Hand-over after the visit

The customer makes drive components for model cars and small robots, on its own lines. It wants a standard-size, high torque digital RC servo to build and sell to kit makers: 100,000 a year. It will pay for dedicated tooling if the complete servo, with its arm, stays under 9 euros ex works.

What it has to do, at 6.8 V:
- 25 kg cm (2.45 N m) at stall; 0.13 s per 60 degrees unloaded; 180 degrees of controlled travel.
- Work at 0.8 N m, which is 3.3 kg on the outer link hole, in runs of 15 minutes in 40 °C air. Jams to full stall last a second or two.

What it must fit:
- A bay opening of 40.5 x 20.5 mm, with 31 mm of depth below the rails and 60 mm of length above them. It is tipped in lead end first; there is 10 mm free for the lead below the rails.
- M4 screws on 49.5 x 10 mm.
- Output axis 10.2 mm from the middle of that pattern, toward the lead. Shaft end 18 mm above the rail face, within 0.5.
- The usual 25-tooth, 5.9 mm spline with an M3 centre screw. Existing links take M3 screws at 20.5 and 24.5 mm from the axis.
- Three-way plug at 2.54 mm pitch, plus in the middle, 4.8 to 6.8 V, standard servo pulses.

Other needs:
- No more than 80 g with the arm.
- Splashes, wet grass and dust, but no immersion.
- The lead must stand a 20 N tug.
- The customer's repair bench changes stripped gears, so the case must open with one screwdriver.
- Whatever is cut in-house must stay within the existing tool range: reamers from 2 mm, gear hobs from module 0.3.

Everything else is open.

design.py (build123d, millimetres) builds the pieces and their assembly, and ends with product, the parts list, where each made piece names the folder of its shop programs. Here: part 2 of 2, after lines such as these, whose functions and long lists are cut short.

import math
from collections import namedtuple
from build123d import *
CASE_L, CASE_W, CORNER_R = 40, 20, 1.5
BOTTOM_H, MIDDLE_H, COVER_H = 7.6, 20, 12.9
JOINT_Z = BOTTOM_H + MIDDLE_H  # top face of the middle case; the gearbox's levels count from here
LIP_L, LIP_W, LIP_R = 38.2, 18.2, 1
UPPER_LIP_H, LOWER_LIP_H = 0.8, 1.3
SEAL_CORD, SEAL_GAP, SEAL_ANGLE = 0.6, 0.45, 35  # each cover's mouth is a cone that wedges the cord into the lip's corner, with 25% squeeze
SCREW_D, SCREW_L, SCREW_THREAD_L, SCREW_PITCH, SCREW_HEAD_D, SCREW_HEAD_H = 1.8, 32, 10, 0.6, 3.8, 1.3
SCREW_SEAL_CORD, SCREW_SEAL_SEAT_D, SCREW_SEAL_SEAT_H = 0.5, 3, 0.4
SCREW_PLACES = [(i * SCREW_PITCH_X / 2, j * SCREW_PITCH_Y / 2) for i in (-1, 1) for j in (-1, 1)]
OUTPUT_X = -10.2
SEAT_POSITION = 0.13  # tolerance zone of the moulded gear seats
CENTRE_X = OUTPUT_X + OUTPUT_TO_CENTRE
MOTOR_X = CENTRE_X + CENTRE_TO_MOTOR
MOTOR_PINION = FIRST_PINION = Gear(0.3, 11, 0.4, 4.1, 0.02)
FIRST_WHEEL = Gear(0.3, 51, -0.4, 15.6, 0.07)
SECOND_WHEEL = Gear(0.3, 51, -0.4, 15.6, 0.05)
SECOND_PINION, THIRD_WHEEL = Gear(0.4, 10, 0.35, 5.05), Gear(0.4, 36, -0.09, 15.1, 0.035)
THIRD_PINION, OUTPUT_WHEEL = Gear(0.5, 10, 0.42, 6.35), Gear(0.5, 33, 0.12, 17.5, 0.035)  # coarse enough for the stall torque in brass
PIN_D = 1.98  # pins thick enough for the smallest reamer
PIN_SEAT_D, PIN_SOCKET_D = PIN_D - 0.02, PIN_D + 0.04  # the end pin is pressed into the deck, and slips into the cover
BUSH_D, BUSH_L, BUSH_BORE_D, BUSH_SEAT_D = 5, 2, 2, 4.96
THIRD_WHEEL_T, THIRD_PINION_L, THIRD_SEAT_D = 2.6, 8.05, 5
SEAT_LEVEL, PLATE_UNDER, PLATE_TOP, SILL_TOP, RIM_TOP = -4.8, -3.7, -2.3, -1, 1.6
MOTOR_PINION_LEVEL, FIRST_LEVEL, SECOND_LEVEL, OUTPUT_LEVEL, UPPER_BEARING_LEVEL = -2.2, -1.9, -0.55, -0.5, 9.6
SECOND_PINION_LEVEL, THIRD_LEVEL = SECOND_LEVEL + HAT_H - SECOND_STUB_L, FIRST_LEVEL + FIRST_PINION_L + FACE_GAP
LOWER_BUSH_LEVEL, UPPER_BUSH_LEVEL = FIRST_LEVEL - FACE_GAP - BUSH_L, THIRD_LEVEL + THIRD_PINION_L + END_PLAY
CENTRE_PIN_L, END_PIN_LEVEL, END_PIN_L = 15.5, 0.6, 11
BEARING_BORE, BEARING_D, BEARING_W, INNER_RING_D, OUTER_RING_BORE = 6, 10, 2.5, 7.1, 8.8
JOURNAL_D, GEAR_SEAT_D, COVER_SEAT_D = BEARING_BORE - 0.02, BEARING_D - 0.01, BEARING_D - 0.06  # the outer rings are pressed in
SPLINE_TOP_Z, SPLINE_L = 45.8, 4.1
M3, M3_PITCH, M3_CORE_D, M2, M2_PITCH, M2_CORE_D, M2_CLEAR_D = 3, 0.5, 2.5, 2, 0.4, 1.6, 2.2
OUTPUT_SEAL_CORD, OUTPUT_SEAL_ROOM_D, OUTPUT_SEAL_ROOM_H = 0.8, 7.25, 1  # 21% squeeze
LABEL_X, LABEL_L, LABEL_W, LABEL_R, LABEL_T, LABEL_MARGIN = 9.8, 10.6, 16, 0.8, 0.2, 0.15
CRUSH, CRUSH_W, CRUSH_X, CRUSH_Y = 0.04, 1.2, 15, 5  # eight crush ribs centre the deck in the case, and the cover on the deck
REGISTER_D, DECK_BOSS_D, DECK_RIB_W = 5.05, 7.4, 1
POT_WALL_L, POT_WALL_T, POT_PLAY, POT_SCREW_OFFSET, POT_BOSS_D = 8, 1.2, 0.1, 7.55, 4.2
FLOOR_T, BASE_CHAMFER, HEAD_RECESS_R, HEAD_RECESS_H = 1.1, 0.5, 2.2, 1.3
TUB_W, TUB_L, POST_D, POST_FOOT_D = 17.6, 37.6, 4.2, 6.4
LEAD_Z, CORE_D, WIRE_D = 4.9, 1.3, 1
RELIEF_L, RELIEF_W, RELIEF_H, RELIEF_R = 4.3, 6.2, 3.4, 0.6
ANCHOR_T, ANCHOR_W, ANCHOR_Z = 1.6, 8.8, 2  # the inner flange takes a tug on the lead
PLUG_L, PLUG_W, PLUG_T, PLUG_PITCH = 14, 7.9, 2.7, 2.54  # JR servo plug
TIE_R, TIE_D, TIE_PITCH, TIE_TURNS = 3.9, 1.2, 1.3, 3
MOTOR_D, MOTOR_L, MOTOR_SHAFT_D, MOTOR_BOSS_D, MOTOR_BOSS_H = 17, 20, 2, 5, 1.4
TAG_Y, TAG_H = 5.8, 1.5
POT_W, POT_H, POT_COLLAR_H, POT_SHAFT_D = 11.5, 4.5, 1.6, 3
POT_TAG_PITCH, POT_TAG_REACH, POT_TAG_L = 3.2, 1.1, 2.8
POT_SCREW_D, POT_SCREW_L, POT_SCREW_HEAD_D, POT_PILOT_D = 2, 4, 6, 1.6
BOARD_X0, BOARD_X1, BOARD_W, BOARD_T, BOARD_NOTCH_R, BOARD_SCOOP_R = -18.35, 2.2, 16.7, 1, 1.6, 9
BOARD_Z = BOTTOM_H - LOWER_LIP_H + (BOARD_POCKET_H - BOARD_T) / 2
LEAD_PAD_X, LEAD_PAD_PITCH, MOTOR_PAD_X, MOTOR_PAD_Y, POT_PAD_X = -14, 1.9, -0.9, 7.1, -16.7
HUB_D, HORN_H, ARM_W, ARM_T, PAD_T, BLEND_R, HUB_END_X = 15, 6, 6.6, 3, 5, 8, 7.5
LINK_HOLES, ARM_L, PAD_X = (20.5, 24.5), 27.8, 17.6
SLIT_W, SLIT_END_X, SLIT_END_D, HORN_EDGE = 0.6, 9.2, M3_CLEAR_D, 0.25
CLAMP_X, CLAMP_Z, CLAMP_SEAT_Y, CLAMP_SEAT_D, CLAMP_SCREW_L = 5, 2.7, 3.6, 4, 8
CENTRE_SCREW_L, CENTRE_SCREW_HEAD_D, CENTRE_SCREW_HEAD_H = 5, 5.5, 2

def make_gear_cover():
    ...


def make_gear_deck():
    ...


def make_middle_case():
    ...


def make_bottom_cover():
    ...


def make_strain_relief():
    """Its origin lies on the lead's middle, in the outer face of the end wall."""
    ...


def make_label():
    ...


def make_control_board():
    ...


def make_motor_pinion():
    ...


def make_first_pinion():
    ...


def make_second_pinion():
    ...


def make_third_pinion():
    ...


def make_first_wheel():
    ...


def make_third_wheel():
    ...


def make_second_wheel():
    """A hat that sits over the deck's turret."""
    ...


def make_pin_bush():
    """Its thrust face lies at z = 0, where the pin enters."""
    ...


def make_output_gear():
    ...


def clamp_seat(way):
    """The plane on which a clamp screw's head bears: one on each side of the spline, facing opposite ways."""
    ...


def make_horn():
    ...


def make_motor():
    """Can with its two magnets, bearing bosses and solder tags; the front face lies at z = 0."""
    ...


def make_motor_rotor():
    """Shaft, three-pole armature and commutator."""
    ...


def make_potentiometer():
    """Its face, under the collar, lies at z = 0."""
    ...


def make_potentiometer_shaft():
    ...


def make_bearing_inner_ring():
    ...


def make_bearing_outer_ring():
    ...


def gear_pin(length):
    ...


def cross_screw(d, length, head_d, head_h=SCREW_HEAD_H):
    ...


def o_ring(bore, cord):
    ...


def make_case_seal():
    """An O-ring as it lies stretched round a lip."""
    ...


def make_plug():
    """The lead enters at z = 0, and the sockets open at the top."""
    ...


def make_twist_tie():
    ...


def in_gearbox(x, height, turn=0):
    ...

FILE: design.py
def ribbon(path):
    """The three cores of the flat lead, white first, along rows of (x, y, z, roll, pitch); roll 0 lies flat, 90 stands on edge."""
    points, cores = [Vector(row[:3]) for row in path], ([], [], [])
    for k, (point, (*_, roll, pitch)) in enumerate(zip(points, path)):
        way = ((points[min(k + 1, len(points) - 1)] - point) / max((points[min(k + 1, len(points) - 1)] - point).length, 1e-6)
               + (point - points[max(k - 1, 0)]) / max((point - points[max(k - 1, 0)]).length, 1e-6)).normalized()
        side = Vector(0, 0, 1).cross(way).normalized()
        across = side * math.cos(math.radians(roll)) + way.cross(side) * math.sin(math.radians(roll))
        for core, step in zip(cores, (1, 0, -1)):
            core.append((point + across * (step * pitch), way))
    return cores


def cable(d, finish, stations):
    return {"d": d, "finish": finish, "through": [["case", [round(v, 2) for v in point], [round(v, 3) for v in way]] for point, way in stations]}


def mesh(follows, drive, follower, driver, between):
    return {"follows": follows, "drive": drive, "ratio": -driver.teeth / follower.teeth, "between": between}


def thread(male, d, pitch, start, end):
    return {"male": male, "d": d, "pitch": pitch, "from": list(start), "to": list(end)}


def seats(face, *rounds):
    """Round seats (x, diameter, level of the foot), held in position to the face that the piece sits on and to the first of them."""
    points = [[x + d / 2, 0, foot + 1] for x, d, foot in rounds]
    return {"datums": [face, points[0]], "features": [{"at": point, "position": SEAT_POSITION} for point in points[1:]]}


def put(*copies, way=(0, 0, 1), travel=25):
    return {"put": list(copies), "from": list(way), "travel": travel}


HORN_PLACE = Pos(-6, -48, HORN_H) * Rot(0, 0, 56) * Rot(180, 0, 0)
CENTRE_SCREW_PLACE = Pos(-31, -51.5, CENTRE_SCREW_HEAD_H) * Rot(180, 0, 0)
TIE_X, TIE_Y, TIE_Z = -70.8, 5, TIE_R + TIE_D / 2
PLUG_PLANE = Plane(Pos(-41.5, 5, 3.2) * Rot(0, 0, 33) * Rot(0, 55, 0) * Rot(0, 0, -40))

# The lead, folded double: from the strain relief through the tie, round the large loop, round the small one, and back to the plug.
EDGE_Z = 1.5 * CORE_D
LEAD_PATH = [(x, y, z, roll, CORE_D) for x, y, z, roll in [
    (-TUB_L / 2 + ANCHOR_T + 0.2, 0, LEAD_Z, 0), (-CASE_L / 2 - 1, 0, LEAD_Z, 0), (-CASE_L / 2 - RELIEF_L - 0.5, 0, LEAD_Z, 0), (-32, 0.2, 4.2, 20), (-40, 0.3, 3, 50), (-48, 0.8, 2.4, 80), (-58, 1.6, 3.2, 90),
    (-65, 2.5, 4.2, 90), (TIE_X, TIE_Y - 1.5 * CORE_D, TIE_Z, 90), (-78, 2.8, 3.8, 90), (-86, 3.2, 2.6, 90), (-94, 6.4, EDGE_Z, 90), (-99.4, 14, EDGE_Z, 90), (-101, 24, EDGE_Z, 90),
    (-98.6, 31.5, EDGE_Z, 90), (-93, 34.6, EDGE_Z, 90), (-86.6, 32, EDGE_Z, 90), (-81, 22.5, 2.6, 90), (-77, 11.5, 3.8, 90), (-74, 7.8, TIE_Z, 90), (TIE_X, TIE_Y + 1.5 * CORE_D, TIE_Z, 90),
    (-62.5, 7.4, 5.2, 90), (-53, 10.4, 6.6, 90), (-44.5, 15.4, 8.6, 90), (-38.4, 15.6, 10.4, 90), (-37.4, 9.4, 11.4, 90), (-41, 3.4, 10.4, 90), (-48, 2.2, 8.6, 90), (-57, 4.2, 6.2, 90),
    (-65, 5.5, 4.8, 90), (TIE_X, TIE_Y + 0.5 * CORE_D, TIE_Z, 90), (-74.7, 6.6, TIE_Z, 90), (-78.2, 11, 3.8, 90), (-82.2, 22, 2.6, 90), (-87.4, 30.9, EDGE_Z, 90), (-92.9, 33.2, EDGE_Z, 90),
    (-97.5, 30.7, EDGE_Z, 90), (-99.6, 24, EDGE_Z, 90), (-98.1, 14.5, EDGE_Z, 90), (-93.2, 7.5, EDGE_Z, 90), (-85.7, 4.5, 2.6, 90), (-78, 4.2, 3.8, 90), (TIE_X, TIE_Y - 0.5 * CORE_D, TIE_Z, 90),
    (-65, 3.9, 4.2, 90), (-58, 3.1, 2.8, 90), (-51, 2.8, 2.2, 75)]]

if __name__ == "__main__":
    case_screw, screw_seal, case_seal = cross_screw(SCREW_D, SCREW_L, SCREW_HEAD_D), o_ring(SCREW_D, SCREW_SEAL_CORD), make_case_seal()
    inner_ring, outer_ring = make_bearing_inner_ring(), make_bearing_outer_ring()
    clamp_screw = cross_screw(M2, CLAMP_SCREW_L, SCREW_HEAD_D)
    bush, over = make_pin_bush(), Rot(180, 0, 0)
    assembly = Compound(children=[
        Pos(0, 0, BOTTOM_H) * make_middle_case(),  # Middle case-1
        Pos(0, 0, 0) * make_bottom_cover(),  # Bottom cover-1
        in_gearbox(0, 0) * make_gear_deck(),  # Gear deck-1
        in_gearbox(0, 0) * make_gear_cover(),  # Gear cover-1
        in_gearbox(LABEL_X, COVER_H - LABEL_T) * make_label(),  # Label-1
        *[Pos(x, y, HEAD_RECESS_H) * over * case_screw for x, y in SCREW_PLACES],  # Case screw
        *[Pos(x, y, HEAD_RECESS_H + SCREW_SEAL_SEAT_H / 2) * screw_seal for x, y in SCREW_PLACES],  # Screw seal
        *[Pos(0, 0, z) * case_seal for z in (BOTTOM_H - SEAL_GAP / 2, JOINT_Z + SEAL_GAP / 2)],  # Case seal
        in_gearbox(MOTOR_X, SEAT_LEVEL) * make_motor(),  # Motor-1
        in_gearbox(MOTOR_X, SEAT_LEVEL) * make_motor_rotor(),  # Motor rotor-1
        in_gearbox(MOTOR_X, MOTOR_PINION_LEVEL) * make_motor_pinion(),  # Motor pinion-1
        in_gearbox(CENTRE_X, FIRST_LEVEL) * make_first_wheel(),  # First wheel-1
        in_gearbox(CENTRE_X, FIRST_LEVEL) * make_first_pinion(),  # First pinion-1
        in_gearbox(MOTOR_X, SECOND_LEVEL) * make_second_wheel(),  # Second wheel-1
        in_gearbox(MOTOR_X, SECOND_PINION_LEVEL, 180 / SECOND_PINION.teeth) * make_second_pinion(),  # Second pinion-1
        in_gearbox(CENTRE_X, THIRD_LEVEL + THIRD_PINION_L) * over * make_third_wheel(),  # Third wheel-1
        in_gearbox(CENTRE_X, THIRD_LEVEL + THIRD_PINION_L, 180 / THIRD_PINION.teeth) * over * make_third_pinion(),  # Third pinion-1
        in_gearbox(OUTPUT_X, OUTPUT_LEVEL) * make_output_gear(),  # Output gear-1
        in_gearbox(CENTRE_X, LOWER_BUSH_LEVEL + BUSH_L) * over * bush,  # Pin bush-1
        in_gearbox(CENTRE_X, UPPER_BUSH_LEVEL) * bush,  # Pin bush-2
        in_gearbox(CENTRE_X, LOWER_BUSH_LEVEL) * gear_pin(CENTRE_PIN_L),  # Centre pin-1
        in_gearbox(MOTOR_X, END_PIN_LEVEL) * gear_pin(END_PIN_L),  # End pin-1
        *[in_gearbox(OUTPUT_X, z) * inner_ring for z in (OUTPUT_LEVEL, UPPER_BEARING_LEVEL)],  # Bearing inner ring
        *[in_gearbox(OUTPUT_X, z) * outer_ring for z in (OUTPUT_LEVEL, UPPER_BEARING_LEVEL)],  # Bearing outer ring
        in_gearbox(OUTPUT_X, UPPER_BEARING_LEVEL + BEARING_W + OUTPUT_SEAL_ROOM_H / 2) * o_ring(BEARING_BORE - 0.2, OUTPUT_SEAL_CORD),  # Output seal-1
        in_gearbox(OUTPUT_X, SEAT_LEVEL) * make_potentiometer(),  # Potentiometer-1
        in_gearbox(OUTPUT_X, SEAT_LEVEL) * make_potentiometer_shaft(),  # Potentiometer shaft-1
        in_gearbox(OUTPUT_X + POT_SCREW_OFFSET, SEAT_LEVEL - POT_H) * over * cross_screw(POT_SCREW_D, POT_SCREW_L, POT_SCREW_HEAD_D),  # Potentiometer screw-1
        Pos(0, 0, BOARD_Z) * make_control_board(),  # Control board-1
        Pos(-CASE_L / 2, 0, LEAD_Z) * make_strain_relief(),  # Strain relief-1
        PLUG_PLANE.location * make_plug(),  # Plug-1
        Pos(TIE_X, TIE_Y, TIE_Z) * Rot(0, 90, 0) * make_twist_tie(),  # Twist tie-1
        HORN_PLACE * make_horn(),  # Horn-1
        *[HORN_PLACE * clamp_seat(way).location * clamp_screw for way in (1, -1)],  # Clamp screw
        CENTRE_SCREW_PLACE * cross_screw(M3, CENTRE_SCREW_L, CENTRE_SCREW_HEAD_D, CENTRE_SCREW_HEAD_H),  # Centre screw-1
    ])

    # Supply: one rail, 4.8 to 6.8 V, 1.7 A at the rated torque and 4.8 A at stall, from the host through the plug and the lead's red and black cores to J1 of the board.
    # Behind J1 the board has a slow 2.5 A fuse. There is no switch: the host limits the current, and stops the servo by cutting the supply.
    # The controller's firmware is no part of this design, but has to cut the motor's current when a stall outlasts two seconds.
    # Logic: 3.3 V, 10 mA, from the board's regulator. Demand: pulses on the lead's white core, to the controller's timer input.
    # Motor: the board's H-bridge (four MOSFETs, 25 V and more; it drives, coasts or brakes), by two red wires from J2. Potentiometer: 3.3 V, wiper and ground by three red wires from J3, to the controller's converter.
    down, along = Vector(0, 0, -1), Vector(1, 0, 0)
    lead = [cable(CORE_D, finish, [(Vector(LEAD_PAD_X, step * LEAD_PAD_PITCH, BOARD_Z - CORE_D / 2), -along), *core,
                                   *[(PLUG_PLANE.from_local_coords((step * PLUG_PITCH, 0, z)), PLUG_PLANE.z_dir) for z in (-0.5, 2.8)]])
            for step, finish, core in zip((-1, 0, 1), ("white plastic", "red plastic", "black plastic"), ribbon(LEAD_PATH))]
    tag_z = JOINT_Z + SEAT_LEVEL - MOTOR_L - TAG_H + WIRE_D / 2
    motor_wires = [cable(WIRE_D, "red plastic", [(Vector(x, j * y, z), Vector(u, j * v, w).normalized()) for x, y, z, u, v, w in [
        (MOTOR_X - 0.8, TAG_Y, tag_z, -1, 0, 0), (2, 3.4, tag_z, -1, -0.5, 0), (-6, 0.7, tag_z, -1, 0, 0), (-9.2, 3.9, tag_z, 0, 1, 0), (-6, MOTOR_PAD_Y, tag_z, 1, 0, 0),
        (MOTOR_PAD_X - 3.4, MOTOR_PAD_Y, tag_z, 1, 0, 0), (MOTOR_PAD_X, MOTOR_PAD_Y, tag_z + 3.4, 0, 0, 1), (MOTOR_PAD_X, MOTOR_PAD_Y, BOARD_Z, 0, 0, 1)]]) for j in (-1, 1)]
    pot_tag_x, pot_tag_z, board_top, bend = OUTPUT_X - POT_W / 2 - POT_TAG_REACH, JOINT_Z + SEAT_LEVEL - 1 - POT_TAG_L, BOARD_Z + BOARD_T, 3 * WIRE_D
    sensor_wires = [cable(WIRE_D, "red plastic", [  # a fold of slack lets the board be lifted clear; it returns beside the capacitor
        (Vector(pot_tag_x, j * POT_TAG_PITCH, pot_tag_z), down), (Vector(pot_tag_x + bend, j * POT_TAG_PITCH, pot_tag_z - bend), along),
        (Vector(-8, j * POT_TAG_PITCH, pot_tag_z - bend), along), (Vector(-8 + bend, 2.3 * j - 0.7, pot_tag_z - 2 * bend), Vector(0, -0.3, -1).normalized()),
        (Vector(-8, 1.4 * (j - 1), pot_tag_z - 3 * bend), -along), (Vector(POT_PAD_X + bend, 1.4 * (j - 1), board_top + bend), -along),
        (Vector(POT_PAD_X, j * LEAD_PAD_PITCH, board_top), down)]) for j in (-1, 0, 1)]

    made = lambda folder, material, finish: {"folder": folder, "material": material, "finish": finish}
    nylon, brass, steel = ("PA6-GF30", "#1c1c1e plastic"), ("brass C360", "brass"), ("alloy steel 42CrMo4", "blackened steel")
    motor = {"bought": "brushed DC motor 17 x 20, three poles, suppressor ring, knurled shaft end, 6.8 V, 21900 rpm, stall 14.4 mN m at 4.9 A", "material": "steel"}
    potentiometer = {"bought": "rotary potentiometer 11.5 mm, 5 kohm, endless, split blade shaft", "material": "PBT-GF30", "finish": "black plastic"}
    bearing = {"bought": "ball bearing MR106 open, 6 x 10 x 2.5", "material": "bearing steel 100Cr6", "finish": "steel"}
    black_screw = {"material": "steel", "finish": "blackened steel"}
    axis = lambda name, body, x: {"name": name, "type": "hinge", "on": "case", "moves": body, "at": [x, 0, JOINT_Z], "axis": [0, 0, 1]}
    product = {
        "name": "Digital servo, 25 kg cm, standard size",
        "yearly": 100000,
        "pieces": {
            "Middle case": made("middle_case", "aluminium 6063-T6", "#e0244a anodised"),
            "Bottom cover": made("bottom_cover", *nylon),
            "Gear deck": made("gear_deck", *nylon),
            "Gear cover": made("gear_cover", *nylon),
            "Label": made("label", "PET", "#d8362e plastic"),
            "Strain relief": made("strain_relief", "rubber NBR", "black rubber"),
            "Motor pinion": made("motor_pinion", *brass),
            "First wheel": made("first_wheel", "aluminium 7075-T6", "#7d838a anodised"),
            "First pinion": made("first_pinion", *steel),
            "Second wheel": made("second_wheel", *brass),
            "Second pinion": made("second_pinion", *steel),
            "Third wheel": made("third_wheel", *brass),
            "Third pinion": made("third_pinion", *steel),
            "Output gear": made("output_gear", *brass),
            "Pin bush": made("pin_bush", *brass),
            "Control board": made("control_board", "FR4", "green plastic"),
            "Horn": {**made("horn", "aluminium 6061-T6", "aluminium"),
                     "threads": [thread(False, M2, M2_PITCH, (way * CLAMP_X, way * SLIT_W / 2, CLAMP_Z), (way * CLAMP_X, way * (HUB_D / 2 - M2), CLAMP_Z)) for way in (1, -1)]},
            "Motor": {**motor, "finish": "zinc steel", "grams": 12.5},
            "Motor rotor": {**motor, "finish": "steel", "grams": 6.5},
            "Potentiometer": {**potentiometer, "grams": 0.9},
            "Potentiometer shaft": {**potentiometer, "grams": 0.15},
            "Bearing inner ring": {**bearing, "grams": 0.2},
            "Bearing outer ring": {**bearing, "grams": 0.4},
            "Centre pin": {"bought": f"hardened and ground pin {PIN_D} x {CENTRE_PIN_L}", "material": "bearing steel 100Cr6", "finish": "steel"},
            "End pin": {"bought": f"hardened and ground pin {PIN_D} x {END_PIN_L}", "material": "bearing steel 100Cr6", "finish": "steel"},
            "Case screw": {"bought": f"thread-forming pan head screw {SCREW_D} x {SCREW_L}, cross recess size 1", **black_screw,
                           "threads": [thread(True, SCREW_D, -SCREW_PITCH, (0, 0, SCREW_THREAD_L - SCREW_L), (0, 0, -SCREW_L))]},
            "Potentiometer screw": {"bought": f"thread-forming flange head screw {POT_SCREW_D} x {POT_SCREW_L}, cross recess", "material": "steel", "finish": "zinc steel",
                                    "threads": [thread(True, POT_SCREW_D, -SCREW_PITCH, (0, 0, 0), (0, 0, -POT_SCREW_L))]},
            "Clamp screw": {"bought": f"pan head screw M2 x {CLAMP_SCREW_L}, head {SCREW_HEAD_D} x {SCREW_HEAD_H}, cross recess size 1", "material": "stainless steel", "finish": "stainless steel",
                            "threads": [thread(True, M2, M2_PITCH, (0, 0, 0), (0, 0, -CLAMP_SCREW_L))]},
            "Centre screw": {"bought": f"pan head screw M3 x {CENTRE_SCREW_L}, head {CENTRE_SCREW_HEAD_D} x {CENTRE_SCREW_HEAD_H}, cross recess size 1, thread lock patch", **black_screw,
                             "threads": [thread(True, M3, M3_PITCH, (0, 0, 0), (0, 0, -CENTRE_SCREW_L))]},
            "Case seal": {"bought": f"O-ring 34 x {SEAL_CORD}, silicone", "material": "silicone", "finish": "#e8641e rubber"},
            "Screw seal": {"bought": f"O-ring {SCREW_D} x {SCREW_SEAL_CORD}, NBR", "material": "rubber NBR", "finish": "black rubber"},
            "Output seal": {"bought": f"O-ring 5.8 x {OUTPUT_SEAL_CORD}, NBR", "material": "rubber NBR", "finish": "black rubber"},
            "Plug": {"bought": "JR servo plug, 3 sockets at 2.54, 3 A, 5 A peak", "material": "PA6", "finish": "black plastic", "grams": 0.5},
            "Twist tie": {"bought": "twist tie, plastic-covered wire 1.2", "material": "PVC", "finish": "black plastic", "grams": 0.2},
        },
        "bodies": {
            "case": ["Middle case-1"],
            # the upper inner ring is a slip fit that friction takes round with the journal
            "output": ["Output gear-1", "Bearing outer ring-1", "Bearing inner ring-2", "Potentiometer shaft-1"],
            "third gear": ["Third wheel-1", "Third pinion-1"],
            "second gear": ["Second wheel-1", "Second pinion-1"],
            "first gear": ["First wheel-1", "First pinion-1"],
            "rotor": ["Motor rotor-1", "Motor pinion-1"],
        },
        "joins": [
            ["Motor pinion-1", "Motor rotor-1", "press"],
            *[[f"{stage} pinion-1", f"{stage} wheel-1", "press"] for stage in ("First", "Second", "Third")],
            ["Pin bush-1", "Gear deck-1", "press"], ["Pin bush-2", "Gear cover-1", "press"], ["End pin-1", "Gear deck-1", "press"],
            ["Gear deck-1", "Middle case-1", "press"], ["Gear deck-1", "Gear cover-1", "press"],
            ["Bearing outer ring-1", "Output gear-1", "press"], ["Bearing outer ring-2", "Gear cover-1", "press"],
            ["Motor-1", "Middle case-1", "glue"], ["Potentiometer-1", "Gear deck-1", "glue"], ["Label-1", "Gear cover-1", "glue"],
        ],
        "joints": [
            {**axis("output", "output", OUTPUT_X), "range": [-90, 90]},  # the controller's range: there is no stop, and without power it turns all round
            axis("third gear", "third gear", CENTRE_X), axis("second gear", "second gear", MOTOR_X),
            axis("first gear", "first gear", CENTRE_X), axis("rotor", "rotor", MOTOR_X),
        ],
        "couples": [
            mesh("third gear", "output", THIRD_PINION, OUTPUT_WHEEL, ["Third pinion-1", "Output gear-1"]),
            mesh("second gear", "third gear", SECOND_PINION, THIRD_WHEEL, ["Second pinion-1", "Third wheel-1"]),
            mesh("first gear", "second gear", FIRST_PINION, SECOND_WHEEL, ["First pinion-1", "Second wheel-1"]),
            mesh("rotor", "first gear", MOTOR_PINION, FIRST_WHEEL, ["Motor pinion-1", "First wheel-1"]),
        ],
        # Peak: 14 mN m through 255 to 1, less 31% in four greased meshes and on their pins.
        "drives": [{"joint": "output", "by": ["Motor-1", "Motor rotor-1"], "rated": 0.8, "peak": 2.45, "speed": 460, "brake": False}],
        "tools": [{"on": "Output gear-1", "at": [OUTPUT_X - LINK_HOLES[-1], 0, SPLINE_TOP_Z], "payload_kg": 3.3}],
        "cables": lead + motor_wires + sensor_wires,
        "beside": ["Horn-1", "Clamp screw-1", "Clamp screw-2", "Centre screw-1"],
        "order": [
            put("Middle case-1"), put("Case seal-2"),
            {"group": "first gear", "steps": [put("First wheel-1"), put("First pinion-1")]},
            {"group": "deck", "steps": [put("Gear deck-1"), put("Pin bush-1"), put("End pin-1"),
                                        {"put": ["@first gear"], "path": [[0, 0, SILL_TOP - FIRST_LEVEL + 0.1], [0, -25, 0]]}, put("Centre pin-1")]},
            put("@deck"),
            {"group": "second gear", "steps": [put("Second wheel-1"), put("Second pinion-1")]},
            put("@second gear"),
            {"group": "output", "steps": [put("Output gear-1"), put("Bearing inner ring-1", "Bearing outer ring-1", way=down)]},
            put("@output"),
            {"group": "third gear", "steps": [put("Third pinion-1"), put("Third wheel-1")]},
            put("@third gear"),
            {"group": "gear cover", "steps": [put("Gear cover-1"), put("Pin bush-2", way=down), put("Output seal-1", way=down), put("Bearing inner ring-2", "Bearing outer ring-2", way=down)]},
            put("@gear cover"),
            # with the gearbox shut and standing on its cover: the blade is felt into its slot, and the motor is turned into mesh
            put("Potentiometer-1", "Potentiometer shaft-1", way=down, travel=35), put("Potentiometer screw-1", way=down),
            {"group": "motor", "steps": [put("Motor-1", "Motor rotor-1"), put("Motor pinion-1")]},
            put("@motor", way=down, travel=35),
            # the lead comes with its plug crimped on, and is drawn through the strain relief before it and the five wires are soldered to the board
            put("Control board-1", way=down), put("Case seal-1", way=down), put("Strain relief-1", way=down), put("Bottom cover-1", way=down),
            put(*[f"Screw seal-{k}" for k in range(1, 5)], way=down), put(*[f"Case screw-{k}" for k in range(1, 5)], way=down, travel=35),
            put("Label-1"), put("Plug-1"), {"put": ["Twist tie-1"], "in_place": "wound"},
            put("Horn-1"),
            *[put(f"Clamp screw-{k}", way=Plane(HORN_PLACE * clamp_seat(way).location).z_dir, travel=12) for k, way in ((1, 1), (2, -1))],
            put("Centre screw-1"),
        ],
        # the core pins of the gear seats, and the crush ribs, are corrected after the moulds' first shots, so that deck and cover agree
        "tolerances": {
            "Gear deck": seats([CRUSH_X, LIP_W / 2 - 0.3, UPPER_LIP_H], (CENTRE_X, BUSH_SEAT_D, LOWER_BUSH_LEVEL), (MOTOR_X, PIN_SEAT_D, END_PIN_LEVEL),
                               (MOTOR_X, REGISTER_D, SEAT_LEVEL), (OUTPUT_X, JOURNAL_D, OUTPUT_LEVEL)),
            "Gear cover": seats([CRUSH_X + 1, LIP_W / 2 - 0.6, RIM_TOP], *[(x, d, UPPER_BEARING_LEVEL) for x, d in ((CENTRE_X, BUSH_SEAT_D), (MOTOR_X, PIN_SOCKET_D), (OUTPUT_X, COVER_SEAT_D))]),
        },
        "show": [{"move": {"output": 90}, "seconds": 1.5}, {"move": {"output": -90}, "seconds": 2.5}, {"move": {"output": 45}, "seconds": 1.5}, {"move": {"output": 0}, "seconds": 0.8}],
        "spec": {"grams": 64.5, "volts": 6.8, "watts": 33, "loads": [{"joint": "output", "newton_metres": 2.45}]},
    }
